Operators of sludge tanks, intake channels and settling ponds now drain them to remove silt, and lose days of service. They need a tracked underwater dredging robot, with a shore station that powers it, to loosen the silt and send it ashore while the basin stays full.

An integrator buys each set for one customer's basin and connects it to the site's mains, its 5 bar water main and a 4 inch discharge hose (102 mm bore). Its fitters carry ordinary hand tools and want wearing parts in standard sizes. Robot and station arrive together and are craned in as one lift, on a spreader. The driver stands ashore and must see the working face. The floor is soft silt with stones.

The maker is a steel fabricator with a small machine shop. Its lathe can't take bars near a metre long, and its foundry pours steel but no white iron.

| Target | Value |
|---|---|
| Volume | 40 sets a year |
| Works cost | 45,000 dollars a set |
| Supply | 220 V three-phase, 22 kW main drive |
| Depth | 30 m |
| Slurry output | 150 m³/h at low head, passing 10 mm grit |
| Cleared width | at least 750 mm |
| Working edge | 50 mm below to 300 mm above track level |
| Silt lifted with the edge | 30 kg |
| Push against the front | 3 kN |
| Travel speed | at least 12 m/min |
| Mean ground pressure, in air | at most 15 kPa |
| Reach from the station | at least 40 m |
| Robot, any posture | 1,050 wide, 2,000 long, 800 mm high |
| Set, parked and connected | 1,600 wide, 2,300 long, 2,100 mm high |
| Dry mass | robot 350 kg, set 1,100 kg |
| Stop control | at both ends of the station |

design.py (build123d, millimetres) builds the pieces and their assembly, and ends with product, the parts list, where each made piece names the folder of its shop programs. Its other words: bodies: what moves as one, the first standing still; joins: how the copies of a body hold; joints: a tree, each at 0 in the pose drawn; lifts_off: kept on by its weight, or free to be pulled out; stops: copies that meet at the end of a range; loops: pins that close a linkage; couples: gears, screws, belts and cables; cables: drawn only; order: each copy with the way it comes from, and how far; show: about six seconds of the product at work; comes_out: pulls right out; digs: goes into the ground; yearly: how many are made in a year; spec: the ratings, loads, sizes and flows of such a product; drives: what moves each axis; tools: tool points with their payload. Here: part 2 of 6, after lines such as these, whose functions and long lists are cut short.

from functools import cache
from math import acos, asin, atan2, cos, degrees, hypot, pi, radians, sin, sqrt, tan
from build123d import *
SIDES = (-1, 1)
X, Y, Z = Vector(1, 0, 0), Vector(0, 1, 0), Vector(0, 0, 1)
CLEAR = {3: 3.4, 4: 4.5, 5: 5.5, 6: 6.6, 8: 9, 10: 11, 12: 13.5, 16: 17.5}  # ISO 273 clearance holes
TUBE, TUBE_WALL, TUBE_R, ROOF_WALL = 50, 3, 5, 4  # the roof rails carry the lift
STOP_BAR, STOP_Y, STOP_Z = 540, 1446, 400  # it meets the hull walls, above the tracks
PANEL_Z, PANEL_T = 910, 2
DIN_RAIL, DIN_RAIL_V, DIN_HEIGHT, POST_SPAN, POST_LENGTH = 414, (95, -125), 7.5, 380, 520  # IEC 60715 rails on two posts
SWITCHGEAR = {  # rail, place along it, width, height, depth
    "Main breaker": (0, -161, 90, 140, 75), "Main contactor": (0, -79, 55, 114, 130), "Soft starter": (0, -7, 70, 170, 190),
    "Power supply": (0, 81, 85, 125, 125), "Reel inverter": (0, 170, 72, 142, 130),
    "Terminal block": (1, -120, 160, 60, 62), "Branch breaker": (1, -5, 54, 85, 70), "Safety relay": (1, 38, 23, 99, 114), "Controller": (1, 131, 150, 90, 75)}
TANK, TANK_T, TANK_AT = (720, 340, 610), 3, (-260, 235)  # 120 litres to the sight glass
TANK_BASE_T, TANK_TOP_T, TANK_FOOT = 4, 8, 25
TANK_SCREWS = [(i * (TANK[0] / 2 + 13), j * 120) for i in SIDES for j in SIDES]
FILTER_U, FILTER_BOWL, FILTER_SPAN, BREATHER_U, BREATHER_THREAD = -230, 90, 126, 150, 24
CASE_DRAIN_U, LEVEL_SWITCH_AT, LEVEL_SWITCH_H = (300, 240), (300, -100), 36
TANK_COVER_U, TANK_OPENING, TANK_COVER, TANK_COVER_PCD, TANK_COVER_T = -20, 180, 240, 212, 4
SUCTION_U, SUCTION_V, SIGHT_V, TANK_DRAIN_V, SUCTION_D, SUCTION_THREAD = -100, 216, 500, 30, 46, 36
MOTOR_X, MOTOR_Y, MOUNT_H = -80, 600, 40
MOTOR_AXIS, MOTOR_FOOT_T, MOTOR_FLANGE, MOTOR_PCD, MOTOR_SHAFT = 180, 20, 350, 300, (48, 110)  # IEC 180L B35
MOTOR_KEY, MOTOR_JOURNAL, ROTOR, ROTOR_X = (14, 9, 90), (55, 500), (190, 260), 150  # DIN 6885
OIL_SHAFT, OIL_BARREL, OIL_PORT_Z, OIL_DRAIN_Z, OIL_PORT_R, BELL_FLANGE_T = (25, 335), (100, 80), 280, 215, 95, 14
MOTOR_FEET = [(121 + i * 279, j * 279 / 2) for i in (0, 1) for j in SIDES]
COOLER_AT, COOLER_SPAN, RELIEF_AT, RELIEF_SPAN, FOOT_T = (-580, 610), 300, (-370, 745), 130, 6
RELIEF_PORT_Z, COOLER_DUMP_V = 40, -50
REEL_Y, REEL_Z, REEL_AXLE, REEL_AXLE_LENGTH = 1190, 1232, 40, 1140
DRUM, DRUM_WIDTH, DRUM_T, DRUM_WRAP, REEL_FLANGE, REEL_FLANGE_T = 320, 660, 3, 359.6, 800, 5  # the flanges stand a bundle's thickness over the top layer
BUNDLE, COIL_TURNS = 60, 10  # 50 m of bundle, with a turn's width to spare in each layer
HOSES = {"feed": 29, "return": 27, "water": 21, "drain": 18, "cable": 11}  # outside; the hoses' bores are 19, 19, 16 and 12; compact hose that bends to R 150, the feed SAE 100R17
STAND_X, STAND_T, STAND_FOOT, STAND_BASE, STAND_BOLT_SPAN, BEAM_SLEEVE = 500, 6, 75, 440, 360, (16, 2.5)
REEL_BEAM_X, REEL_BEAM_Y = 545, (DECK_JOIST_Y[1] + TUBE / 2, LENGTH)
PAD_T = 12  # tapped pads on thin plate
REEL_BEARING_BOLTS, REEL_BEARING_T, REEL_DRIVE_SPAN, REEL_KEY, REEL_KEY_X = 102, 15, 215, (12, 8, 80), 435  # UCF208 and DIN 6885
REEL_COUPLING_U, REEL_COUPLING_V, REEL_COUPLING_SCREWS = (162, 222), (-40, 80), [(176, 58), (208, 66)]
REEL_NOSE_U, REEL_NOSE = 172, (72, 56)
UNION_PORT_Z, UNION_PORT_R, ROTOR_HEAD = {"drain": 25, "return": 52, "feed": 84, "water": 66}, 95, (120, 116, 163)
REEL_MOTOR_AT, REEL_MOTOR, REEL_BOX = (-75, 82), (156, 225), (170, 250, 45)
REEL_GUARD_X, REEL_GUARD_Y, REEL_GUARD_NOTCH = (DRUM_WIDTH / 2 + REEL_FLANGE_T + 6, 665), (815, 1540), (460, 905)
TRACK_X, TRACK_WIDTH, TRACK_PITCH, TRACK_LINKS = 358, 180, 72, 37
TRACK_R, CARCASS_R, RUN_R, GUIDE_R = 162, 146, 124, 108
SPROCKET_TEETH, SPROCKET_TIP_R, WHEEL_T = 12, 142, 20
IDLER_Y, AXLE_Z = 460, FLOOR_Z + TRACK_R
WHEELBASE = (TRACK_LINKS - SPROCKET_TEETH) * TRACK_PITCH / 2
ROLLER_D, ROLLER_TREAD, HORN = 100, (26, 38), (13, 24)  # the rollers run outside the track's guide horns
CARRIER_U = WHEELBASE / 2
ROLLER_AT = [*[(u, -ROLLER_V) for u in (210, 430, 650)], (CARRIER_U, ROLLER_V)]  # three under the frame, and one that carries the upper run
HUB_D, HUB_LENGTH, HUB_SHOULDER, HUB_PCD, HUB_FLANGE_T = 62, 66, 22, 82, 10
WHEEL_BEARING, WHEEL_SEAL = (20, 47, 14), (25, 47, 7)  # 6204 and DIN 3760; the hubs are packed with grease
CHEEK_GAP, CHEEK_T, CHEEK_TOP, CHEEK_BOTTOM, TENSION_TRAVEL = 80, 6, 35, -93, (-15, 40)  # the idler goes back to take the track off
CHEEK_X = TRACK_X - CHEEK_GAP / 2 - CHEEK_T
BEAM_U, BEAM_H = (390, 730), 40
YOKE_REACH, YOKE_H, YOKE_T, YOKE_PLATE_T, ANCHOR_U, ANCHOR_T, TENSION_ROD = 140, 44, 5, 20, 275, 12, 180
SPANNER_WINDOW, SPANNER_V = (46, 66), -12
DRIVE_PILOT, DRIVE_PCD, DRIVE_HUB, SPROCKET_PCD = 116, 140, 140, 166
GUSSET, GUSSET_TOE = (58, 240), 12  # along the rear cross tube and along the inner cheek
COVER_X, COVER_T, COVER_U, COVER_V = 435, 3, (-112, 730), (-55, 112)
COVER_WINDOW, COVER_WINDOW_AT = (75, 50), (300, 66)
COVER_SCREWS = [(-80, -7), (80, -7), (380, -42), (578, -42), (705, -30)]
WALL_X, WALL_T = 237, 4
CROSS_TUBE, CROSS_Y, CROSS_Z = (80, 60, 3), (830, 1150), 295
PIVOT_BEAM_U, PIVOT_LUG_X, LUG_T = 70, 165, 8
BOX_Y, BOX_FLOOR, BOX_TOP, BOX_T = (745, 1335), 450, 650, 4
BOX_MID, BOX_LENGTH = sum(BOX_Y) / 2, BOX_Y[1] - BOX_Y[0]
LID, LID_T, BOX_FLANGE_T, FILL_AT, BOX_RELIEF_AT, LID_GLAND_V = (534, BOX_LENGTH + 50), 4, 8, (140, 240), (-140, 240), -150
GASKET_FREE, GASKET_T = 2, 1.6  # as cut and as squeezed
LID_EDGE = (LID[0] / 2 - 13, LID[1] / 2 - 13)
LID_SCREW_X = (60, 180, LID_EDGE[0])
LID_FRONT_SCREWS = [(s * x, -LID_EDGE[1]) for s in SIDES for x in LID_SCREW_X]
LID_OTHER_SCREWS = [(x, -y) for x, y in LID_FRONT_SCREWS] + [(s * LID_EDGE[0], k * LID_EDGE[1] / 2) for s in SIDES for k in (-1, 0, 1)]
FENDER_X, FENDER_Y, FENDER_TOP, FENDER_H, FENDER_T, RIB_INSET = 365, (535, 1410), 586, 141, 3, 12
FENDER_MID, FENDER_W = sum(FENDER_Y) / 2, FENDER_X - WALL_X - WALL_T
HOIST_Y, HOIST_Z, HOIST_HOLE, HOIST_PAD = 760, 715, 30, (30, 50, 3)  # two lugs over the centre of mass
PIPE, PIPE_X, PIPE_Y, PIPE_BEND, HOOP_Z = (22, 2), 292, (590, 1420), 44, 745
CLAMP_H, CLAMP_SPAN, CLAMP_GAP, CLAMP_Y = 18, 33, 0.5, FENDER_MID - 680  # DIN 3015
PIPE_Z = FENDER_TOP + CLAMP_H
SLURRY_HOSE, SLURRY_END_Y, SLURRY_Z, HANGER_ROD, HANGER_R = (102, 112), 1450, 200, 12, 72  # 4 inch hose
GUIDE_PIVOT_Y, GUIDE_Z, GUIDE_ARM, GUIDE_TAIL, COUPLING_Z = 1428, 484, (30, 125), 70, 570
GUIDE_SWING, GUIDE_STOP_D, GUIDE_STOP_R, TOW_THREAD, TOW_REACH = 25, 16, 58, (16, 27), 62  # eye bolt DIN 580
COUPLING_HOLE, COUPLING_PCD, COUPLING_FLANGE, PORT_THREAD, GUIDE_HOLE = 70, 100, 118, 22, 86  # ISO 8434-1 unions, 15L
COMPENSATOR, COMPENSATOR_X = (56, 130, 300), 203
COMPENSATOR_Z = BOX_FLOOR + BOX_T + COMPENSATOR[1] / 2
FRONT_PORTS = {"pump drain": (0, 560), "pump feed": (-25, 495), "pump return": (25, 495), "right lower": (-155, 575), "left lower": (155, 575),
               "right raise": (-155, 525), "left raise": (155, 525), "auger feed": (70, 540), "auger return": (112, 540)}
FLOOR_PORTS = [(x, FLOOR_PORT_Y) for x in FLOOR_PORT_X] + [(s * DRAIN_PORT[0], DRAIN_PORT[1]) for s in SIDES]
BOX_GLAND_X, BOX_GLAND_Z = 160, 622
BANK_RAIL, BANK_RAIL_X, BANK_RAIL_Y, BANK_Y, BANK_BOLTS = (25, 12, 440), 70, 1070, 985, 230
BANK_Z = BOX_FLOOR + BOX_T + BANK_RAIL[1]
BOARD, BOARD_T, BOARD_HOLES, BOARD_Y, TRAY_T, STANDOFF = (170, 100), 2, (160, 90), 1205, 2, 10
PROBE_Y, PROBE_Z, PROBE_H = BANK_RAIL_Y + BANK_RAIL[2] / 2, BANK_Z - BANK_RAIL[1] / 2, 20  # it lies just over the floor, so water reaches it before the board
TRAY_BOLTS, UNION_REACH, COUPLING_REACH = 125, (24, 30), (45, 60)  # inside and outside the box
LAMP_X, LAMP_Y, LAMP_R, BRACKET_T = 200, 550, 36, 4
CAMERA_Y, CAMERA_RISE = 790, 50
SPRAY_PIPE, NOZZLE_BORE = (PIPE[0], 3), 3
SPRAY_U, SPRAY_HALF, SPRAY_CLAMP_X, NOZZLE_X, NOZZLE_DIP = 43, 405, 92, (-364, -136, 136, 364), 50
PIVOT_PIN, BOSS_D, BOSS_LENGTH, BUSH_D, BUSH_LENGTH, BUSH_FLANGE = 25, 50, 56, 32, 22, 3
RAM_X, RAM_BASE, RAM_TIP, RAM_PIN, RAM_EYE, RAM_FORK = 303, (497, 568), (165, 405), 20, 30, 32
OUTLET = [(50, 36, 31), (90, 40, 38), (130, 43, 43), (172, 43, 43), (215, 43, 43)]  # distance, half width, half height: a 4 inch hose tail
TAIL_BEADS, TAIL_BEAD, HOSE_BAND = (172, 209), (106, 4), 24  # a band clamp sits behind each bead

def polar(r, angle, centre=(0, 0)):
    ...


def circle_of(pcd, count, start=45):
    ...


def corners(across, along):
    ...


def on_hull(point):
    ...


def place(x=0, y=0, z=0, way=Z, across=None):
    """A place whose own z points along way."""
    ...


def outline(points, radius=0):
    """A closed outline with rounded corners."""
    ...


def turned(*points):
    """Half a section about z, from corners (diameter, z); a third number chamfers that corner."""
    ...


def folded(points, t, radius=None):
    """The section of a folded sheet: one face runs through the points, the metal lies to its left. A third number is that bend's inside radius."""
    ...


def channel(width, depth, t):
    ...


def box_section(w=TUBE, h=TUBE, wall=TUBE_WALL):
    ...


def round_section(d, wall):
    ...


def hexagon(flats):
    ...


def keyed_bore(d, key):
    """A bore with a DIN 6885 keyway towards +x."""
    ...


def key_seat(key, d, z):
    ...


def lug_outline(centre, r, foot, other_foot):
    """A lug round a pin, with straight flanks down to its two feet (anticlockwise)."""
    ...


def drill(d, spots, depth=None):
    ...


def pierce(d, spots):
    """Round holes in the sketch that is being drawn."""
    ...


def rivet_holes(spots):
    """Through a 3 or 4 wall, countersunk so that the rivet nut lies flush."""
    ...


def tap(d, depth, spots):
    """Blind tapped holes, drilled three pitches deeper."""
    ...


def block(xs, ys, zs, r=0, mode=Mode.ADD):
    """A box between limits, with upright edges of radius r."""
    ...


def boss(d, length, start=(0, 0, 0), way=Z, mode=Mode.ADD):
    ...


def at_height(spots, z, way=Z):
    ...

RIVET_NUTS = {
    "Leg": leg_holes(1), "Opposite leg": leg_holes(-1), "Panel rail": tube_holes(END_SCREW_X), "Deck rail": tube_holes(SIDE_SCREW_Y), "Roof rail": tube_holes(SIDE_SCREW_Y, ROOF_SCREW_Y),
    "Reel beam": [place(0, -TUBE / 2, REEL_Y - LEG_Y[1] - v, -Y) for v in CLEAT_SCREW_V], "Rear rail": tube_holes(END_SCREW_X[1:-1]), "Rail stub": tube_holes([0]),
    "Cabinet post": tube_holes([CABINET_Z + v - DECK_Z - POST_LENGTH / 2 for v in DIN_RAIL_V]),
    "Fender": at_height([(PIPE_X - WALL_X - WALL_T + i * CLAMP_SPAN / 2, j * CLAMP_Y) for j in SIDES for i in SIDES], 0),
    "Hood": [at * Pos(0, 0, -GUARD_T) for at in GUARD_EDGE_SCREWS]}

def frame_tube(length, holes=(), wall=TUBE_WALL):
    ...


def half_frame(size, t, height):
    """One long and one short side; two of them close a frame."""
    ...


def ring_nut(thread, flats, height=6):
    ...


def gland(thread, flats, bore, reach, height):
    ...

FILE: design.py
def make_din_rail():
    with BuildPart() as part:
        section = outline([(-17.5, 7.5), (-17.5, 6.5), (-13.5, 6.5), (-13.5, 0), (13.5, 0), (13.5, 6.5), (17.5, 6.5), (17.5, 7.5), (12.5, 7.5), (12.5, 1), (-12.5, 1), (-12.5, 7.5)])
        extrude(Plane.YZ * section, DIN_RAIL / 2, both=True)
        drill(CLEAR[6], [(s * POST_SPAN / 2, 0) for s in SIDES])
    return part.part


def make_switchgear(name):
    """A unit with two spring hooks for the rail, and a terminal shoulder above and below."""
    w, h, d = SWITCHGEAR[name][2:]
    with BuildPart() as part:
        block((-w / 2, w / 2), (-h / 2, h / 2), (-3, 0.7 * d))
        block((-w / 2, w / 2), (-h / 3, h / 3), (0.7 * d, d), 2)
        block((-w / 2, w / 2), (-17.5, 17.5), (-1, 0), mode=Mode.SUBTRACT)
        block((-w / 2, w / 2), (-17, 17), (-3, -1), mode=Mode.SUBTRACT)
        for side in SIDES:
            for slit in ((16, 17.5), (19, 21)):
                block((-w / 2, w / 2), sorted(side * v for v in slit), (-3 if slit[0] > 17.5 else 0, 14), mode=Mode.SUBTRACT)
    return part.part


# Power pack

SOCKETS = {"Tank front wall": (SIGHT_V, TANK_DRAIN_V), "Tank rear wall": (SUCTION_V,)}
TANK_COVER_SCREWS = circle_of(TANK_COVER_PCD, 6, 30)


def socket_places(name):
    return [place(-SUCTION_U, -TANK[1] / 2, v, -Y) for v in SOCKETS[name]]


def make_tank_front_wall(name="Tank front wall"):
    with BuildPart() as part:
        half_frame(TANK, TANK_T, TANK[2])
        drill(SUCTION_D + 0.4, socket_places(name), 2 * TANK_T)
    return part.part


def make_tank_rear_wall():
    return make_tank_front_wall("Tank rear wall")


def make_tank_base():
    with BuildPart() as part:
        with BuildSketch():
            RectangleRounded(TANK[0] + 2 * TANK_FOOT, TANK[1] + 12, 6)
            pierce(CLEAR[8], TANK_SCREWS)
        extrude(amount=TANK_BASE_T)
    return part.part


def make_tank_top():
    with BuildPart() as part:
        with BuildSketch():
            RectangleRounded(TANK[0] + 12, TANK[1] + 12, 6)
            pierce(FILTER_BOWL + 1, [(FILTER_U, 0)])
            pierce(8, [(FILTER_U + s * FILTER_SPAN / 2, 0) for s in SIDES])
            pierce(BREATHER_THREAD, [(BREATHER_U, 0)])
            pierce(PORT_THREAD, [*[(u, 0) for u in CASE_DRAIN_U], LEVEL_SWITCH_AT])
            with Locations((TANK_COVER_U, 0)):
                pierce(TANK_OPENING, [(0, 0)])
                pierce(8, TANK_COVER_SCREWS)
        extrude(amount=TANK_TOP_T)
    return part.part


def make_tank_cover():
    with BuildPart() as part:
        with BuildSketch():
            Circle(TANK_COVER / 2)
            pierce(CLEAR[8], TANK_COVER_SCREWS)
        extrude(amount=TANK_COVER_T)
    return part.part


def make_tank_gasket():
    with BuildPart() as part:
        with BuildSketch():
            add(round_section(TANK_COVER, (TANK_COVER - TANK_OPENING) / 2))
            pierce(CLEAR[8], TANK_COVER_SCREWS)
        extrude(amount=GASKET_FREE)
    return part.part


def make_level_switch():
    with BuildPart() as part:
        revolve(turned((0, -230), (18, -230, 2), (18, -190), (8, -190), (8, -14), (PORT_THREAD, -14), (PORT_THREAD, LEVEL_SWITCH_H, 3), (0, LEVEL_SWITCH_H)), Axis.Z)
        extrude(hexagon(27), 9)
    return part.part


def make_tank_socket():
    """Takes the suction hose at the back, and the sight glass and the drain plug at the front."""
    with BuildPart() as part:
        revolve(turned((SUCTION_THREAD, -10), (SUCTION_D, -10, 1), (SUCTION_D, 0), (54, 0), (54, 20, 1), (SUCTION_THREAD, 20)), Axis.Z)
    return part.part


def make_suction_fitting(bore=29):
    with BuildPart() as part:
        boss(SUCTION_THREAD, 14, way=-Z)
        extrude(hexagon(46), 10)
        if bore:
            boss(36, 25, (0, 0, 10))
            Hole(bore / 2)
    return part.part


def make_sight_glass():
    return make_suction_fitting(bore=0)


def make_drain_plug():
    return make_suction_fitting(bore=0)


def make_breather():
    with BuildPart() as part:
        revolve(turned((16, -14), (BREATHER_THREAD, -14), (BREATHER_THREAD, 0), (42, 0), (42, 15), (70, 15), (70, 50, 6), (0, 50), (0, 40), (16, 40)), Axis.Z)
    return part.part


def make_return_filter():
    with BuildPart() as part:
        with BuildSketch():
            SlotOverall(FILTER_SPAN + 26, 104)
            pierce(CLEAR[8], [(s * FILTER_SPAN / 2, 0) for s in SIDES])
        extrude(amount=FOOT_T)
        revolve(turned((0, -240), (FILTER_BOWL, -240, 8), (FILTER_BOWL, 0), (100, 0), (100, 70, 8), (0, 70)), Axis.Z)
        block((-26, 26), (0, 70), (20, 52))
    return part.part


def make_motor_mount():
    with BuildPart() as part:
        revolve(turned((12, 0), (60, 0), (60, 3), (52, MOUNT_H / 2), (60, MOUNT_H - 3), (60, MOUNT_H), (12, MOUNT_H)), Axis.Z)
        boss(12, 6, (0, 0, MOUNT_H / 2 - 3))
    return part.part


def make_electric_motor():
    """Its axis is x, with the flange's face at x = 0."""
    with BuildPart() as part:
        boss(MOTOR_FLANGE, 16, way=X)
        boss(250, 50, (16, 0, 0), X)
        boss(310, 440, (60, 0, 0), X)
        with BuildSketch(Plane.YZ.offset(70)):
            with PolarLocations(163, 19, -27, 234, endpoint=True):
                Rectangle(26, 5)
        extrude(amount=420)
        add(Solid.revolve(turned((0, 500), (355, 500), (355, 640, 30), (0, 640)).face(), 360, Axis.Z).rotate(Axis.Y, 90))
        block((90, 430), (-110, 110), (-MOTOR_AXIS, -105))
        block((90, 430), (-172, 172), (-MOTOR_AXIS, MOTOR_FOOT_T - MOTOR_AXIS), 10)
        block((110, 280), (-85, 85), (130, 265), 12)
        boss(MOTOR_JOURNAL[0] + 0.1, MOTOR_JOURNAL[1] + 2, way=X, mode=Mode.SUBTRACT)
        boss(ROTOR[0] + 1.2, ROTOR[1] + 0.2, (ROTOR_X - 0.1, 0, 0), X, Mode.SUBTRACT)
        drill(14.5, at_height(MOTOR_FEET, -MOTOR_AXIS), MOTOR_FOOT_T + 1)
        drill(16, [place(0, u, v, X) for u, v in circle_of(MOTOR_PCD, 4)], 17)
    return part.part


def make_electric_motor_rotor():
    """Its shaft end stands out along z."""
    with BuildPart() as part:
        boss(*MOTOR_SHAFT)
        boss(*MOTOR_JOURNAL, way=-Z)
        boss(*ROTOR, (0, 0, -ROTOR_X), -Z)
        extrude(key_seat(MOTOR_KEY, MOTOR_SHAFT[0], MOTOR_SHAFT[1] / 2), MOTOR_KEY[1])
    return part.part


def make_oil_pump():
    with BuildPart() as part:
        revolve(turned((220, 0), (MOTOR_FLANGE, 0), (MOTOR_FLANGE, BELL_FLANGE_T), (250, BELL_FLANGE_T), (190, 180), (0, 180), (0, 165), (172, 165)), Axis.Z)
        block((-75, 75), (-75, 75), (180, 350), 25)
        for way in (X, -X):
            boss(48, OIL_PORT_R, (0, 0, OIL_PORT_Z), way)
        boss(26, OIL_PORT_R, (0, 0, OIL_DRAIN_Z), Y)
        block((-40, 40), (70, 115), (270, 335), 5)  # the pressure compensator
        boss(OIL_SHAFT[0] + 0.1, OIL_SHAFT[1] + 2, mode=Mode.SUBTRACT)
        boss(OIL_BARREL[0] + 0.2, OIL_BARREL[1] + 0.2, (0, 0, OIL_PORT_Z - OIL_BARREL[1] / 2 - 0.1), mode=Mode.SUBTRACT)
        drill(CLEAR[16], circle_of(MOTOR_PCD, 4))
    return part.part


def make_oil_pump_shaft():
    """With the jaw coupling that takes the motor's keyed shaft."""
    with BuildPart() as part:
        boss(*OIL_SHAFT)
        boss(95, 150)
        boss(*OIL_BARREL, (0, 0, OIL_PORT_Z - OIL_BARREL[1] / 2))
        extrude(keyed_bore(MOTOR_SHAFT[0], MOTOR_KEY), MOTOR_SHAFT[1] + 2, mode=Mode.SUBTRACT)
    return part.part


def make_oil_cooler():
    with BuildPart() as part:
        block((-45, 45), (-COOLER_SPAN / 2 - 18, COOLER_SPAN / 2 + 18), (0, FOOT_T), 6)
        block((-35, 35), (-130, 130), (FOOT_T, 460), 6)
        with GridLocations(70, 16, 2, 15):
            block((-4, 4), (-4, 4), (60, 410), mode=Mode.SUBTRACT)
        boss(240, 60, (28, 0, 300), X)
        for side in SIDES:
            boss(36, 20, (0, side * 95, 460))
        boss(36, 55, (0, COOLER_DUMP_V, RELIEF_PORT_Z), X)
        drill(CLEAR[8], [(0, s * COOLER_SPAN / 2) for s in SIDES])
    return part.part


def make_relief_valve():
    with BuildPart() as part:
        block((-RELIEF_SPAN / 2 - 14, RELIEF_SPAN / 2 + 14), (-30, 30), (0, FOOT_T), 6)
        block((-48, 48), (-30, 30), (FOOT_T, 90), 4)
        boss(36, 15, (-25, 0, 90))
        boss(36, 60, (25, 0, 90))
        boss(36, 90, (0, -45, RELIEF_PORT_Z), Y)
        drill(CLEAR[8], [(s * RELIEF_SPAN / 2, 0) for s in SIDES])
    return part.part


# Hose reel, whose round pieces lie along z

STAND_H = REEL_Z - PANEL_Z - TUBE
REEL_DRIVE_SCREWS = [(s * REEL_DRIVE_SPAN / 2, 0) for s in SIDES]


def make_reel_stand():
    with BuildPart() as part:
        extrude(Plane.YZ * folded([(-STAND_H, STAND_FOOT), (-STAND_H, 0), (90, 0)], STAND_T, 8), STAND_BASE / 2, both=True)
        shoulder = [(-STAND_BASE / 2, 50 - STAND_H), (-STAND_BASE / 2, 100), (-125, 100), (-125, 0)]
        for side in SIDES:
            extrude(outline([(side * u, v) for u, v in shoulder]), STAND_T, both=True, mode=Mode.SUBTRACT)
        drill(REEL_AXLE + 10, [(0, 0)])
        drill(90, [(0, -165)])
        drill(CLEAR[12], corners(REEL_BEARING_BOLTS, REEL_BEARING_BOLTS))
        drill(CLEAR[10], REEL_DRIVE_SCREWS)
        drill(CLEAR[10], [place(s * STAND_BOLT_SPAN / 2, -STAND_H, REEL_BEAM_X - STAND_X, Y) for s in SIDES], 2 * STAND_T)
    return part.part


def make_bearing_pad():
    with BuildPart() as part:
        with BuildSketch():
            RectangleRounded(136, 136, 16)
            pierce(REEL_AXLE + 10, [(0, 0)])
            pierce(12, corners(REEL_BEARING_BOLTS, REEL_BEARING_BOLTS))
        extrude(amount=PAD_T)
    return part.part


def make_reel_guard():
    """Closes the frame beside the reel, under its leads and drive. The drum stays open below, where the bundle runs off."""
    (inner, outer), (front, rear), (x, y) = REEL_GUARD_X, REEL_GUARD_Y, REEL_GUARD_NOTCH
    edge = [(inner, y), (x, y), (x, front), (outer, front), (outer, rear), (inner, rear)]
    with BuildPart() as part:
        with BuildSketch():
            add(outline([(u - REEL_BEAM_X, v - REEL_Y) for u, v in edge], 10))
            pierce(28, [(0, s * STAND_BOLT_SPAN / 2) for s in SIDES])
        extrude(amount=PANEL_T)
    return part.part


def make_reel_axle():
    with BuildPart() as part:
        extrude(Face(Wire.make_circle(REEL_AXLE / 2)), REEL_AXLE_LENGTH / 2, both=True)
        for side in SIDES:
            extrude(key_seat(REEL_KEY, REEL_AXLE, side * REEL_KEY_X), REEL_KEY[1], mode=Mode.SUBTRACT)
    return part.part


def make_reel_flange():
    with BuildPart() as part:
        with BuildSketch():
            Circle(REEL_FLANGE / 2)
            pierce(REEL_AXLE + 0.4, [(0, 0)])
            with Locations(((REEL_NOSE_U + REEL_COUPLING_U[1]) / 2, 0)):
                RectangleRounded(REEL_COUPLING_U[1] - REEL_NOSE_U + 2, REEL_NOSE[0] + 2, 3, mode=Mode.SUBTRACT)
            pierce(12, circle_of(DRUM - 60, 2, 0))
            pierce(CLEAR[8], REEL_COUPLING_SCREWS)
        extrude(amount=REEL_FLANGE_T)
    return part.part


def make_reel_coupling():
    """Its nose reaches through the flange for the leads from the rotary union; the bundle leaves at its end, where its strain rope is anchored."""
    with BuildPart() as part:
        block(REEL_COUPLING_U, REEL_COUPLING_V, (0, BUNDLE - 8), 3)
        block((REEL_NOSE_U, REEL_COUPLING_U[1]), (-REEL_NOSE[0] / 2, REEL_NOSE[0] / 2), (-REEL_NOSE[1], 0), 3)
        drill(8, at_height(REEL_COUPLING_SCREWS, 0, -Z), 14)
    return part.part


def make_reel_drum():
    """Rolled from one strip, with a welded seam."""
    with BuildPart() as part:
        revolve(turned((DRUM - 2 * DRUM_T, -DRUM_WIDTH / 2), (DRUM, -DRUM_WIDTH / 2), (DRUM, DRUM_WIDTH / 2), (DRUM - 2 * DRUM_T, DRUM_WIDTH / 2)), Axis.Z, DRUM_WRAP)
    return part.part


def make_reel_bearing():
    with BuildPart() as part:
        block((-65, 65), (-65, 65), (0, REEL_BEARING_T), 14)
        boss(94, 36)
        drill(54.1, [(0, 0)])
        boss(66.1, 18.2, (0, 0, 11.9), mode=Mode.SUBTRACT)
        drill(14, corners(REEL_BEARING_BOLTS, REEL_BEARING_BOLTS))
    return part.part


def make_reel_bearing_ring():
    with BuildPart() as part:
        revolve(turned((REEL_AXLE, 2), (54, 2), (54, 12), (66, 12), (66, 30), (54, 30), (54, 51), (REEL_AXLE, 51)), Axis.Z)
        boss(8, 30, (0, 0, 44), Y, Mode.SUBTRACT)
    return part.part


def make_reel_gearmotor():
    with BuildPart() as part:
        boss(250, 14)
        block((-85, 85), (-130, 85), (14, 130), 30)
        boss(90, 50, (85, *REEL_MOTOR_AT), X)
        boss(*REEL_MOTOR, (135, *REEL_MOTOR_AT), X)
        block(REEL_BOX[:2], (-15, REEL_BOX[2]), (45, 119), 6)
        drill(60.1, [(0, 0)])
        boss(130.2, 30.2, (0, 0, 56.9), mode=Mode.SUBTRACT)
        drill(10, REEL_DRIVE_SCREWS, 14)
    return part.part


def make_reel_gearmotor_output():
    with BuildPart() as part:
        boss(60, 126, (0, 0, 2))
        boss(130, 30, (0, 0, 57))
        extrude(keyed_bore(REEL_AXLE, REEL_KEY), 130, mode=Mode.SUBTRACT)
    return part.part


def make_rotary_union():
    with BuildPart() as part:
        with BuildSketch():
            SlotOverall(REEL_DRIVE_SPAN + 30, 60)
        extrude(amount=14)
        boss(150, 115)
        for name, z in UNION_PORT_Z.items():
            boss(HOSES[name] + 2, UNION_PORT_R, (0, 0, z), -X if name == "water" else X)
        drill(90.1, [(0, 0)])
        boss(110.2, 60.2, (0, 0, 29.9), mode=Mode.SUBTRACT)
        drill(10, REEL_DRIVE_SCREWS, 14)
    return part.part


def make_rotary_union_rotor():
    """A key drives it against the drag of its seals."""
    head, neck, end = ROTOR_HEAD
    with BuildPart() as part:
        revolve(turned((REEL_AXLE, 2), (90, 2), (90, 30), (110, 30), (110, 90), (90, 90), (90, neck), (head, neck), (head, end), (REEL_AXLE, end)), Axis.Z)
        extrude(Rot(0, 0, 180) * keyed_bore(REEL_AXLE, REEL_KEY), end, mode=Mode.SUBTRACT)
        boss(8, 70, (0, 0, 136), X, Mode.SUBTRACT)
    return part.part


# Tracks

def along_track(s):
    """The place s along the pitch line; its own y points out of the loop."""
    bend = SPROCKET_TEETH * TRACK_PITCH / 2
    half, s = divmod(s, WHEELBASE + bend)
    start = Rot(0, 0, 180 * half)
    if s < WHEELBASE:
        return start * Pos(s - WHEELBASE / 2, 0)
    return start * Pos(WHEELBASE / 2, 0) * Rot(0, 0, -180 * (s - WHEELBASE) / bend)


def make_track():
    half, gap, window = TRACK_WIDTH / 2, WHEEL_T / 2 + 2, WHEEL_T / 2 + 0.05
    links = [k * TRACK_PITCH for k in range(TRACK_LINKS)]
    bar = [(-15, gap + 3), (13, gap + 3), (13, 38), (23, 56), (23, half), (-5, half), (-5, 60), (-15, 42)]
    with BuildPart() as part:
        with BuildSketch():
            SlotCenterToCenter(WHEELBASE, 2 * CARCASS_R)
        extrude(amount=half, both=True)
        for side in SIDES:
            tread = Solid.extrude((Plane.XZ.offset(6 - CARCASS_R) * outline([(u, side * w) for u, w in bar])).face(), Y * (TRACK_R - CARCASS_R + 6))
            with Locations(*[along_track(s + (side + 1) * TRACK_PITCH / 4) for s in links]):
                add(tread)
        with BuildSketch():
            SlotCenterToCenter(WHEELBASE, 2 * TRACK_R + 40)
            SlotCenterToCenter(WHEELBASE, 2 * TRACK_R + 0.02, mode=Mode.SUBTRACT)
            SlotCenterToCenter(WHEELBASE, 2 * RUN_R)
        extrude(amount=half, both=True, mode=Mode.SUBTRACT)
        horn = outline([(-16, RUN_R + 3), (-9, GUIDE_R), (9, GUIDE_R), (16, RUN_R + 3)]).face()
        with Locations(*[along_track(s) * Pos(0, 0, w) for s in links for w in (HORN[0], -HORN[1])]):
            add(Solid.extrude(horn, Z * (HORN[1] - HORN[0])))
        with Locations(*[along_track(s + TRACK_PITCH / 2) for s in links]):
            block((-19, 19), (RUN_R - 5, CARCASS_R + 2), (-window, window), mode=Mode.SUBTRACT)
        # The steel cores are left out where the sprocket's teeth pass
        boss(2 * SPROCKET_TIP_R, 2 * window, (WHEELBASE / 2, 0, -window), mode=Mode.SUBTRACT)
    return part.part


def cheek_holes():
    pierce(CLEAR[10], ROLLER_AT)
    with Locations((sum(TENSION_TRAVEL) / 2, 0)):
        SlotCenterToCenter(TENSION_TRAVEL[1] - TENSION_TRAVEL[0], CLEAR[10], mode=Mode.SUBTRACT)


def make_inner_cheek():
    top, start, end = CROSS_Z + CROSS_TUBE[1] / 2 + 2 - AXLE_Z, CROSS_Y[0] - IDLER_Y - 55, CROSS_Y[1] - IDLER_Y + 55
    with BuildPart() as part:
        with BuildSketch():
            add(outline([(-50, -35), (60, -35), (150, CHEEK_BOTTOM), (WHEELBASE + 55, CHEEK_BOTTOM), (WHEELBASE + 93, -40), (WHEELBASE + 93, 40), (WHEELBASE + 55, 93),
                         (end + 40, 93), (end, top), (start, top), (start - 80, CHEEK_TOP), (-50, CHEEK_TOP)], 20))
            cheek_holes()
            with Locations((WHEELBASE, 0)):
                pierce(DRIVE_PILOT + 0.5, [(0, 0)])
                pierce(CLEAR[10], circle_of(DRIVE_PCD, 6, 0))
            with Locations((560, 68), (540, -55), (320, -58)):
                SlotOverall(110, 40, mode=Mode.SUBTRACT)
        extrude(amount=CHEEK_T)
    return part.part


def make_outer_cheek():
    with BuildPart() as part:
        with BuildSketch():
            add(outline([(-98, -35), (60, -35), (150, CHEEK_BOTTOM), (690, CHEEK_BOTTOM), (BEAM_U[1] + 8, -45), (BEAM_U[1] + 8, CHEEK_TOP), (-98, CHEEK_TOP)], 10))
            add(lug_outline(ROLLER_AT[-1], 22, (CARRIER_U - 55, CHEEK_TOP), (CARRIER_U + 55, CHEEK_TOP)))
            cheek_holes()
            pierce(6, COVER_SCREWS)
            with Locations((ANCHOR_U + ANCHOR_T / 2, SPANNER_V)):
                with GridLocations(ANCHOR_T + SPANNER_WINDOW[0] + 6, 0, 2, 1):
                    RectangleRounded(*SPANNER_WINDOW, 8, mode=Mode.SUBTRACT)
        extrude(amount=CHEEK_T)
    return part.part


def make_motor_gusset():
    """Keeps the travel motor square to the track's pull."""
    width, length = GUSSET
    with BuildPart() as part:
        extrude(outline([(0, 0), (width, 0), (width, GUSSET_TOE), (GUSSET_TOE, length), (0, length)]), CHEEK_T / 2, both=True)
    return part.part


def make_track_beam():
    with BuildPart() as part:
        extrude(box_section(CHEEK_GAP, BEAM_H), BEAM_U[1] - BEAM_U[0])
    return part.part


def make_side_plate():
    (front, rear), (low, high) = COVER_U, COVER_V
    with BuildPart() as part:
        with BuildSketch() as sketch:
            add(outline([(front, low), (rear, low), (rear, high), (front, high)]))
            fillet(sketch.vertices().group_by(Axis.X)[0].sort_by(Axis.Y)[-1], 100)
            fillet(sketch.vertices().group_by(Axis.X)[0].sort_by(Axis.Y)[0], 40)
            fillet(sketch.vertices().group_by(Axis.X)[-1], 4)
            with Locations(COVER_WINDOW_AT):
                RectangleRounded(*COVER_WINDOW, 4, mode=Mode.SUBTRACT)
            pierce(CLEAR[6], COVER_SCREWS)
        extrude(amount=COVER_T)
    return part.part


COVER_GAP = COVER_X - TRACK_X - CHEEK_GAP / 2 - CHEEK_T


def make_side_plate_spacer():
    with BuildPart() as part:
        revolve(turned((CLEAR[6], 0), (20, 0, 0.5), (20, COVER_GAP, 0.5), (CLEAR[6], COVER_GAP)), Axis.Z)
    return part.part


def wheel_hub(end, outside):
    """Two bearing and seal seats either side of a shoulder."""
    seat, d = HUB_SHOULDER / 2, WHEEL_BEARING[1]
    return turned((d, -end, 0.5), *outside, (d, end, 0.5), (d, seat), (d - 6, seat), (d - 6, -seat), (d, -seat))


def make_track_roller():
    """A spool; its seals lie sheltered behind the ends, which run close to the cheeks."""
    waist, end = ROLLER_TREAD
    with BuildPart() as part:
        revolve(wheel_hub(end, [(ROLLER_D, -end, 1), (ROLLER_D, -waist), (HUB_D, -waist), (HUB_D, waist), (ROLLER_D, waist), (ROLLER_D, end, 1)]), Axis.Z)
    return part.part


def make_idler_hub():
    face, back, end = -WHEEL_T / 2, -WHEEL_T / 2 - HUB_FLANGE_T, HUB_LENGTH / 2
    with BuildPart() as part:
        revolve(wheel_hub(end, [(HUB_D, -end, 1), (HUB_D, back), (ROLLER_D, back, 1), (ROLLER_D, face, 1), (HUB_D, face), (HUB_D, end, 1)]), Axis.Z)
        drill(8, circle_of(HUB_PCD, 4))
    return part.part


def make_idler_disc():
    with BuildPart() as part:
        with BuildSketch():
            Circle(RUN_R)
            pierce(HUB_D + 0.4, [(0, 0)])
            pierce(CLEAR[8], circle_of(HUB_PCD, 4))
            pierce(44, circle_of(162, 8, 22.5))
        extrude(amount=WHEEL_T)
    return part.part


def make_wheel_axle():
    end, seat, d = CHEEK_GAP / 2, HUB_SHOULDER / 2, WHEEL_BEARING[0]
    with BuildPart() as part:
        revolve(turned((0, -end), (d, -end, 0.8), (d, -seat), (25, -seat), (25, seat), (d, seat), (d, end, 0.8), (0, end)), Axis.Z)
        tap(10, 19, [place(0, 0, s * end, Z * s) for s in SIDES])
    return part.part


SPACER_LENGTH = (CHEEK_GAP - HUB_SHOULDER) / 2 - WHEEL_BEARING[2]


def make_seal_sleeve():
    bore = WHEEL_BEARING[0] + 0.04
    with BuildPart() as part:
        revolve(turned((bore, 0), (WHEEL_SEAL[0], 0, 0.8), (WHEEL_SEAL[0], SPACER_LENGTH, 0.3), (bore, SPACER_LENGTH)), Axis.Z)
    return part.part


def make_yoke_bar():
    with BuildPart() as part:
        with BuildSketch():
            Rectangle(YOKE_REACH, YOKE_H, align=(Align.MIN, Align.CENTER))
            with Locations((-0.2, 0)):
                Circle(WHEEL_SEAL[0] / 2 + 0.2, mode=Mode.SUBTRACT)
        extrude(amount=YOKE_T)
    return part.part


def make_yoke_plate():
    with BuildPart() as part:
        with BuildSketch():
            Rectangle(CHEEK_GAP - 1, YOKE_H)
            pierce(16, [(0, 0)])
        extrude(amount=YOKE_PLATE_T)
    return part.part


def make_tension_anchor():
    with BuildPart() as part:
        with BuildSketch():
            Rectangle(CHEEK_GAP, 56)
            pierce(CLEAR[16], [(0, 0)])
        extrude(amount=ANCHOR_T)
    return part.part


def make_sprocket():
    root, step = RUN_R - 4, 360 / SPROCKET_TEETH
    with BuildPart() as part:
        with BuildSketch():
            with BuildLine():
                for k in range(SPROCKET_TEETH):
                    a = k * step
                    ThreePointArc(polar(SPROCKET_TIP_R, a - 2.5), polar(SPROCKET_TIP_R, a), polar(SPROCKET_TIP_R, a + 2.5))
                    ThreePointArc(polar(SPROCKET_TIP_R, a + 2.5), polar(root, a + step / 2), polar(SPROCKET_TIP_R, a + step - 2.5))
            make_face()
            pierce(DRIVE_HUB + 0.4, [(0, 0)])
            pierce(CLEAR[10], circle_of(SPROCKET_PCD, 6, 0))
        extrude(amount=WHEEL_T)
    return part.part


DRIVE_FACE, TRAVEL_MOTOR_REACH = CHEEK_GAP / 2 - WHEEL_T / 2, 95


def make_travel_motor():
    """Its flange lies on the inner cheek at z = 0, and z points outwards."""
    with BuildPart() as part:
        revolve(turned((0, -CHEEK_T - 70), (DRIVE_PILOT - 10, -CHEEK_T - 70, 6), (DRIVE_PILOT - 10, -16), (DRIVE_PILOT, -16), (DRIVE_PILOT, 0), (164, 0), (164, 15), (100, 15), (100, 40), (112, 40), (112, 80), (0, 80)), Axis.Z)
        block((-40, 40), (-26, 26), (-CHEEK_T - TRAVEL_MOTOR_REACH, -CHEEK_T - 70), 8)
        drill(10, circle_of(DRIVE_PCD, 6, 0), 15)
    return part.part


def make_travel_motor_hub():
    with BuildPart() as part:
        revolve(turned((100.1, 16), (188, 16), (188, DRIVE_FACE), (DRIVE_HUB, DRIVE_FACE), (DRIVE_HUB, 104, 5), (110, 104), (110, 107), (0, 107), (0, 80.1), (112.1, 80.1), (112.1, 39.9), (100.1, 39.9)), Axis.Z)
        drill(10, circle_of(SPROCKET_PCD, 6, 0))
    return part.part


# Hull

def make_cross_tube():
    with BuildPart() as part:
        extrude(box_section(*CROSS_TUBE), CHEEK_X, both=True)
    return part.part


def make_pivot_beam():
    return frame_tube(2 * WALL_X)

def make_hull_wall():
    front, rear = FENDER_Y
    edge = [(front, FENDER_TOP), (front, 450), (522, 425), (522, 370), (760, 280), (1230, 280), (rear, STOP_Z - 35), (rear, BOX_TOP), (630, BOX_TOP), (600, FENDER_TOP)]
    with BuildPart() as part:
        with BuildSketch():
            add(outline([on_hull(p) for p in edge], 8))
            with Locations(*[on_hull((y, CROSS_Z)) for y in CROSS_Y]):
                RectangleRounded(CROSS_TUBE[0] + 0.6, CROSS_TUBE[1], 3, mode=Mode.SUBTRACT)
            with Locations(on_hull((sum(CROSS_Y) / 2, 385))):
                with GridLocations(170, 0, 3, 1):
                    SlotOverall(150, 90, mode=Mode.SUBTRACT)
            pierce(PIVOT_PIN, [(0, 0)])
            pierce(HOIST_HOLE, [on_hull((rear - 30, BOX_TOP - 33))])  # for the bridle that tows the slurry line
        extrude(amount=WALL_T)
    return part.part


def make_hoist_pad():
    """Stands the lug off the wall, clear of the lid."""
    with BuildPart() as part:
        extrude(box_section(*HOIST_PAD), 40, both=True)
    return part.part


def make_hoist_lug():
    with BuildPart() as part:
        with BuildSketch():
            add(lug_outline((0, 0), 30, (-34, FENDER_TOP - HOIST_Z), (34, FENDER_TOP - HOIST_Z)))
            pierce(HOIST_HOLE, [(0, 0)])
        extrude(amount=LUG_T)
    return part.part


def make_pivot_lug():
    with BuildPart() as part:
        with BuildSketch():
            add(lug_outline((0, 0), 32, (PIVOT_BEAM_U, -TUBE / 2), (PIVOT_BEAM_U, TUBE / 2)))
            pierce(PIVOT_PIN, [(0, 0)])
        extrude(amount=LUG_T)
    return part.part


def make_valve_box():
    """Front, floor and back; the hull walls are its sides. It is filled with oil and kept at the pressure of the water outside."""
    front = lambda x, z: place(x, -BOX_LENGTH / 2, z - BOX_FLOOR, -Y)
    back = lambda x, z: place(x, BOX_LENGTH / 2, z - BOX_FLOOR, Y)
    with BuildPart() as part:
        extrude(Plane.YZ * channel(BOX_LENGTH, BOX_TOP - BOX_FLOOR, BOX_T), WALL_X, both=True)
        ports = [front(*p) for p in FRONT_PORTS.values()] + [place(x, y - BOX_MID, 0) for x, y in FLOOR_PORTS] + [back(s * COMPENSATOR_X, COMPENSATOR_Z) for s in SIDES]
        drill(PORT_THREAD + 0.5, ports, 2 * BOX_T)
        drill(12.5, [front(s * BOX_GLAND_X, BOX_GLAND_Z) for s in SIDES], 2 * BOX_T)
        drill(COUPLING_HOLE + 1, [back(0, COUPLING_Z)], 2 * BOX_T)
    return part.part


def make_coupling_pad():
    """Welded all round, so that the wall closes its screw holes."""
    with BuildPart() as part:
        with BuildSketch():
            Circle(COUPLING_FLANGE / 2)
            pierce(COUPLING_HOLE + 1, [(0, 0)])
            pierce(8, circle_of(COUPLING_PCD, 4))
        extrude(amount=PAD_T)
    return part.part


def lid_outline(hole, opening):
    with BuildSketch() as sketch:
        RectangleRounded(*LID, 13)
        pierce(hole, LID_FRONT_SCREWS + LID_OTHER_SCREWS)
        if opening:
            RectangleRounded(2 * WALL_X - 8, BOX_LENGTH - 2 * BOX_T - 8, 6, mode=Mode.SUBTRACT)
    return sketch.sketch


def make_box_flange():
    with BuildPart() as part:
        extrude(lid_outline(8, True), BOX_FLANGE_T)
    return part.part


def make_box_gasket():
    with BuildPart() as part:
        extrude(lid_outline(CLEAR[8], True), GASKET_FREE)
    return part.part


def make_box_lid():
    with BuildPart() as part:
        extrude(lid_outline(CLEAR[8], False), LID_T)
        drill(PORT_THREAD + 0.5, [FILL_AT, BOX_RELIEF_AT])
        drill(12.5, [(0, LID_GLAND_V)])
    return part.part


def make_fender():
    with BuildPart() as part:
        extrude(Plane.XZ * folded([(FENDER_W, -FENDER_H), (FENDER_W, 0), (0, 0)], FENDER_T), (FENDER_Y[1] - FENDER_Y[0]) / 2, both=True)
        rivet_holes(RIVET_NUTS["Fender"])
    return part.part


def make_fender_rib():
    w, h = FENDER_W - FENDER_T, FENDER_H - FENDER_T
    with BuildPart() as part:
        extrude(outline([(0, 0), (0, -h), (w / 2, -h), (w, 30 - h), (w, -6), (w - 6, 0)]), LUG_T, dir=Z)
    return part.part


def make_cylinder_lug():
    foot = FENDER_Y[0] + RIB_INSET - RAM_BASE[0]
    with BuildPart() as part:
        with BuildSketch():
            add(lug_outline((0, 0), 23, (foot, -85), (foot, 8)))
            pierce(RAM_PIN, [(0, 0)])
        extrude(amount=LUG_T)
    return part.part


HANGER_Z = SLURRY_Z + HANGER_R - (HANGER_ROD + SLURRY_HOSE[1]) / 2
HANGER_LEG = CROSS_Z + CROSS_TUBE[1] / 2 - TUBE_R - HANGER_Z


def make_hose_hanger():
    """The slurry hose slides through it as the head goes up and down."""
    with BuildPart() as part:
        with BuildLine() as path:
            Line((-HANGER_R, HANGER_LEG), (-HANGER_R, 0))
            CenterArc((0, 0), HANGER_R, 180, 180)
            Line((HANGER_R, 0), (HANGER_R, HANGER_LEG))
        with BuildSketch(Plane((-HANGER_R, HANGER_LEG, 0), z_dir=Y)):
            Circle(HANGER_ROD / 2)
        sweep(path=path.wire())
    return part.part


TAIL_LENGTH = OUTLET[-1][0] - OUTLET[2][0]


def make_slurry_hose_end():
    """The part of the hose that lies on the pump's tail, drawn as it is before the beads stretch it."""
    bore, outside = SLURRY_HOSE
    with BuildPart() as part:
        extrude(round_section(outside, (outside - bore) / 2), TAIL_LENGTH)
    return part.part


def make_hose_clamp():
    outside = SLURRY_HOSE[1]
    with BuildPart() as part:
        extrude(round_section(outside + 2, 1.5), HOSE_BAND / 2, both=True)
        boss(16, 56, (-28, outside / 2 + 8, 0), X)
    return part.part


GUIDE_STOP_ANGLE = GUIDE_SWING + degrees(asin((GUIDE_ARM[0] + GUIDE_STOP_D) / 2 / GUIDE_STOP_R))
GUIDE_STOPS = [polar(GUIDE_STOP_R, s * GUIDE_STOP_ANGLE - 90) for s in SIDES]


def make_guide_lug():
    foot = BOX_Y[1] - GUIDE_PIVOT_Y
    with BuildPart() as part:
        with BuildSketch() as sketch:
            add(outline([(-60, foot), (60, foot), (60, -28), (14, 24), (-14, 24), (-60, -28)]))
            fillet(sketch.vertices().sort_by(Axis.Y)[2:], 15)
            pierce(RAM_PIN, [(0, 0)])
            pierce(GUIDE_STOP_D + 0.2, GUIDE_STOPS)
        extrude(amount=LUG_T)
    return part.part


def make_guide_stop():
    """The arm's tail meets it before the bundle is bent too tightly."""
    with BuildPart() as part:
        extrude(Face(Wire.make_circle(GUIDE_STOP_D / 2)), RAM_FORK / 2 + LUG_T, both=True)
    return part.part


def make_guide_arm():
    with BuildPart() as part:
        block((-GUIDE_TAIL, GUIDE_ARM[1]), (-GUIDE_ARM[0] / 2, GUIDE_ARM[0] / 2), (-GUIDE_ARM[0] / 2, GUIDE_ARM[0] / 2))
        drill(RAM_PIN + 0.5, [(0, 0)])
        tap(*TOW_THREAD, [place(GUIDE_ARM[1], 0, 0, X)])
    return part.part


def make_guide_eye():
    low = GUIDE_Z - COUPLING_Z - GUIDE_ARM[0] / 2 - 8
    with BuildPart() as part:
        with BuildSketch():
            add(lug_outline((0, 0), 58, (-24, low), (24, low)))
            pierce(GUIDE_HOLE, [(0, 0)])
            pierce(CLEAR[TOW_THREAD[0]], [(0, GUIDE_Z - COUPLING_Z)])
        extrude(amount=LUG_T)
    return part.part


def make_tow_eye():
    """The bundle's strain rope is shackled to it, so that no pull reaches the hoses' coupling."""
    d, length = TOW_THREAD
    with BuildPart() as part:
        revolve(turned((0, -length), (d, -length, 1), (d, 0), (35, 0), (35, 6), (22, 13), (0, 13)), Axis.Z)
        with Locations(Pos(0, 0, TOW_REACH - 31.5) * Rot(90, 0, 0)):
            Torus(24.5, 6)
    return part.part


def make_guide_bush():
    rim = GUIDE_HOLE + 10
    with BuildPart() as part:
        revolve(turned((BUNDLE + 1, -8, 4), (rim, -8, 2), (rim, 0), (GUIDE_HOLE, 0), (GUIDE_HOLE, LUG_T), (rim, LUG_T), (rim, LUG_T + 8, 2), (BUNDLE + 1, LUG_T + 8, 4)), Axis.Z)
    return part.part


# Inside the valve box

BANK_SCREWS = corners(2 * BANK_RAIL_X, BANK_BOLTS)
TRAY_SCREWS = corners(2 * BANK_RAIL_X, TRAY_BOLTS)
STANDOFF_HOLE = 4.2


def make_bank_rail():
    with BuildPart() as part:
        w, h, length = BANK_RAIL
        block((-w / 2, w / 2), (-length / 2, length / 2), (0, h))
        drill(8, [(0, BANK_Y - BANK_RAIL_Y + s * BANK_BOLTS / 2) for s in SIDES])
        drill(6, [(0, y - BANK_RAIL_Y) for y in (BOARD_Y - TRAY_BOLTS / 2, BOARD_Y + TRAY_BOLTS / 2)])
        tap(6, 12, [place(0, length / 2, h / 2, Y)])
    return part.part


BANK_SECTIONS = [40 * (k - 2) for k in range(5)]
BANK_H, BANK_HALF, BANK_COIL_X, BANK_COIL_Z, BANK_PORT_X, BANK_PORT_H = 70, 125, 115, 36, 28, 8


def make_valve_bank():
    with BuildPart() as part:
        block((-BANK_RAIL_X - 12, BANK_RAIL_X + 12), (-BANK_BOLTS / 2 - 12, BANK_BOLTS / 2 + 12), (0, FOOT_T), 6)
        block((-50, 50), (-BANK_HALF, BANK_HALF), (FOOT_T, BANK_H), 4)
        for v in BANK_SECTIONS:
            boss(36, 2 * BANK_COIL_X, (-BANK_COIL_X, v, BANK_COIL_Z), X)
        for v in BANK_SECTIONS[1:]:
            for side in SIDES:
                boss(18, BANK_PORT_H, (side * BANK_PORT_X, v, BANK_H))
        for x, z in (FRONT_PORTS["pump feed"], FRONT_PORTS["pump return"]):
            boss(26, BANK_PORT_H, (x, -BANK_HALF, z - BANK_Z), -Y)
        drill(CLEAR[8], BANK_SCREWS)
    return part.part


def make_board_tray():
    with BuildPart() as part:
        with BuildSketch():
            RectangleRounded(BOARD[0] + 14, TRAY_BOLTS + 22, 6)
            pierce(CLEAR[6], TRAY_SCREWS)
            pierce(STANDOFF_HOLE, corners(*BOARD_HOLES))
        extrude(amount=TRAY_T)
    return part.part


def make_driver_board():
    with BuildPart() as part:
        with BuildSketch():
            Rectangle(*BOARD)
            pierce(3.2, corners(*BOARD_HOLES))
        extrude(amount=BOARD_T)
    return part.part


def make_board_standoff():
    with BuildPart() as part:
        extrude(round_section(STANDOFF_HOLE, 0.6), STANDOFF)
    return part.part


def make_leak_probe():
    with BuildPart() as part:
        boss(6, 10, way=-Z)
        boss(10, PROBE_H - 6)
        extrude(hexagon(8), PROBE_H)
    return part.part


UNION_THREAD = 20


def make_bulkhead_union():
    with BuildPart() as part:
        inside, outside = UNION_REACH
        revolve(turned((0, -inside), (18, -inside), (18, -UNION_THREAD), (PORT_THREAD, -UNION_THREAD), (PORT_THREAD, outside), (0, outside)), Axis.Z)
        extrude(hexagon(27), 9)
        Hole(6)
    return part.part


def make_union_nut():
    return ring_nut(PORT_THREAD, 30, 8)


def make_fill_plug():
    with BuildPart() as part:
        revolve(turned((0, -UNION_THREAD), (PORT_THREAD, -UNION_THREAD), (PORT_THREAD, 14, 2), (0, 14)), Axis.Z)
        extrude(hexagon(27), 6)
    return part.part


def make_box_relief_valve():
    with BuildPart() as part:
        add(make_fill_plug())
        revolve(turned((0, 14), (16, 14), (16, 18), (30, 18), (30, 26, 2), (0, 26)), Axis.Z)
    return part.part


def make_box_gland():
    return gland(12, 15, 6.5, 8, 22)


def make_box_gland_nut():
    return ring_nut(12, 17, 4)


def make_compensator():
    """A bladder in a cage; the water comes in through its neck."""
    w, h, length = COMPENSATOR
    with BuildPart() as part:
        revolve(turned((12, -UNION_THREAD), (PORT_THREAD, -UNION_THREAD), (PORT_THREAD, 0), (32, 0), (32, 8), (12, 8)), Axis.Z)
        block((-w / 2, w / 2), (-h / 2, h / 2), (8, 8 + length), 12)
    return part.part


def make_umbilical_coupling():
    with BuildPart() as part:
        inside, outside = COUPLING_REACH
        revolve(turned((0, -inside), (COUPLING_HOLE, -inside, 2), (COUPLING_HOLE, 0), (COUPLING_FLANGE, 0), (COUPLING_FLANGE, 10, 1), (76, 10), (76, outside, 6), (0, outside)), Axis.Z)
        drill(CLEAR[8], circle_of(COUPLING_PCD, 4))
    return part.part


# Lamps, camera and flushing water

BRACKET_Y = BOX_MID - LID_EDGE[1]


def make_lamp_bracket():
    """A plate that reaches forward from two lid screws."""
    (a, b), tip = (x - LAMP_X for x in LID_SCREW_X[1:]), LAMP_Y - BRACKET_Y
    with BuildPart() as part:
        with BuildSketch():
            add(outline([(a - 13, 13), (a - 13, -13), (-18, tip - 16), (18, tip - 16), (b + 13, -13), (b + 13, 13)], 8))
            pierce(CLEAR[8], [(a, 0), (b, 0), (0, tip)])
        extrude(amount=BRACKET_T)
    return part.part


def make_camera_bracket():
    """A step that stands on two lid screws."""
    reach, web = CAMERA_Y - BRACKET_Y, 26
    with BuildPart() as part:
        extrude(Plane.YZ * folded([(-13, 0), (web, 0), (web, CAMERA_RISE - BRACKET_T), (reach + 18, CAMERA_RISE - BRACKET_T)], BRACKET_T), LID_SCREW_X[0] + 13, both=True)
        drill(CLEAR[8], [*[(s * LID_SCREW_X[0], 0) for s in SIDES], (0, reach)])
    return part.part


def pod(r, length):
    """A sealed housing that looks along -y, on a foot with an M8 thread."""
    shell = turned((0, -length / 2), (1.3 * r, -length / 2, 4), (1.7 * r, length / 2 - 16), (2 * r, length / 2 - 16), (2 * r, length / 2, 2), (1.6 * r, length / 2), (1.6 * r, length / 2 - 4), (0, length / 2 - 4))
    with BuildPart() as part:
        add(Solid.revolve(shell.face(), 360, Axis.Z).rotate(Axis.X, 90).translate((0, 0, r)))
        boss(24, r)
        boss(12, 12, (0, length / 2, r), Y)
        boss(8, 14, mode=Mode.SUBTRACT)
    return part.part


LAMP_LENGTH, CAMERA_R, CAMERA_LENGTH = 86, 28, 96


def make_lamp():
    return pod(LAMP_R, LAMP_LENGTH)


def make_camera():
    return pod(CAMERA_R, CAMERA_LENGTH)


PIPE_RUN, HOOP_RISE, WATER_PORT = PIPE_Y[1] - PIPE_Y[0], HOOP_Z - PIPE_Z, 12


def make_water_pipe():
    with BuildPart() as part:
        with BuildLine() as path:
            FilletPolyline((-PIPE_X, -PIPE_RUN, 0), (-PIPE_X, 0, 0), (-PIPE_X, 0, HOOP_RISE), (PIPE_X, 0, HOOP_RISE), (PIPE_X, 0, 0), (PIPE_X, -PIPE_RUN, 0), radius=PIPE_BEND)
        sweep(Plane((-PIPE_X, -PIPE_RUN, 0), z_dir=Y) * round_section(*PIPE), path.wire())
        boss(WATER_PORT, PIPE[0], (0, 0, HOOP_RISE), -Z, Mode.SUBTRACT)
    return part.part


def make_spray_bar():
    with BuildPart() as part:
        extrude(round_section(*SPRAY_PIPE), SPRAY_HALF, both=True)
        for x in NOZZLE_X:
            boss(WATER_PORT, PIPE[0], (0, 0, x), X, Mode.SUBTRACT)
    return part.part


NIPPLE_SEAT, NOZZLE_LENGTH, NIPPLE_LENGTH = PIPE[0] / 2 - 4, 48, 40


def make_nozzle():
    shank, seat = WATER_PORT - 0.2, PIPE[0] / 2 - NIPPLE_SEAT
    with BuildPart() as part:
        revolve(turned((6, 0), (shank, 0, 0.5), (shank, seat), (17, seat), (17, seat + 12, 1), (shank, seat + 12), (shank, NOZZLE_LENGTH - 10), (8, NOZZLE_LENGTH),
                       (NOZZLE_BORE, NOZZLE_LENGTH), (NOZZLE_BORE, NOZZLE_LENGTH - 8), (6, NOZZLE_LENGTH - 8.9)), Axis.Z)
    return part.part


def make_water_nipple():
    with BuildPart() as part:
        revolve(turned((8, 0), (WATER_PORT - 0.2, 0, 0.5), (WATER_PORT - 0.2, NIPPLE_LENGTH, 1), (8, NIPPLE_LENGTH)), Axis.Z)
    return part.part


ELBOW_R, ELBOW_TAIL = 22, 45


def make_spray_elbow():
    with BuildPart() as part:
        with BuildLine() as path:
            FilletPolyline((0, 0, 0), (0, 0, ELBOW_R + 2), (ELBOW_R + ELBOW_TAIL, 0, ELBOW_R + 2), radius=ELBOW_R)
        sweep(round_section(*SPRAY_PIPE), path.wire())
        extrude(Plane((ELBOW_R + ELBOW_TAIL, 0, ELBOW_R + 2), z_dir=-X) * round_section(26, 4), 28)  # the hose's ferrule
    return part.part


def make_pipe_clamp():
    """Half a clamp, with the pipe's axis along x at z = 0."""
    with BuildPart() as part:
        block((-15, 15), (-25, 25), (CLAMP_GAP, CLAMP_H), 3)
        boss(PIPE[0], 30, (-15, 0, 0), X, Mode.SUBTRACT)
        drill(CLEAR[6], [(0, s * CLAMP_SPAN / 2) for s in SIDES])
    return part.part


def make_spray_clamp():
    return make_pipe_clamp()
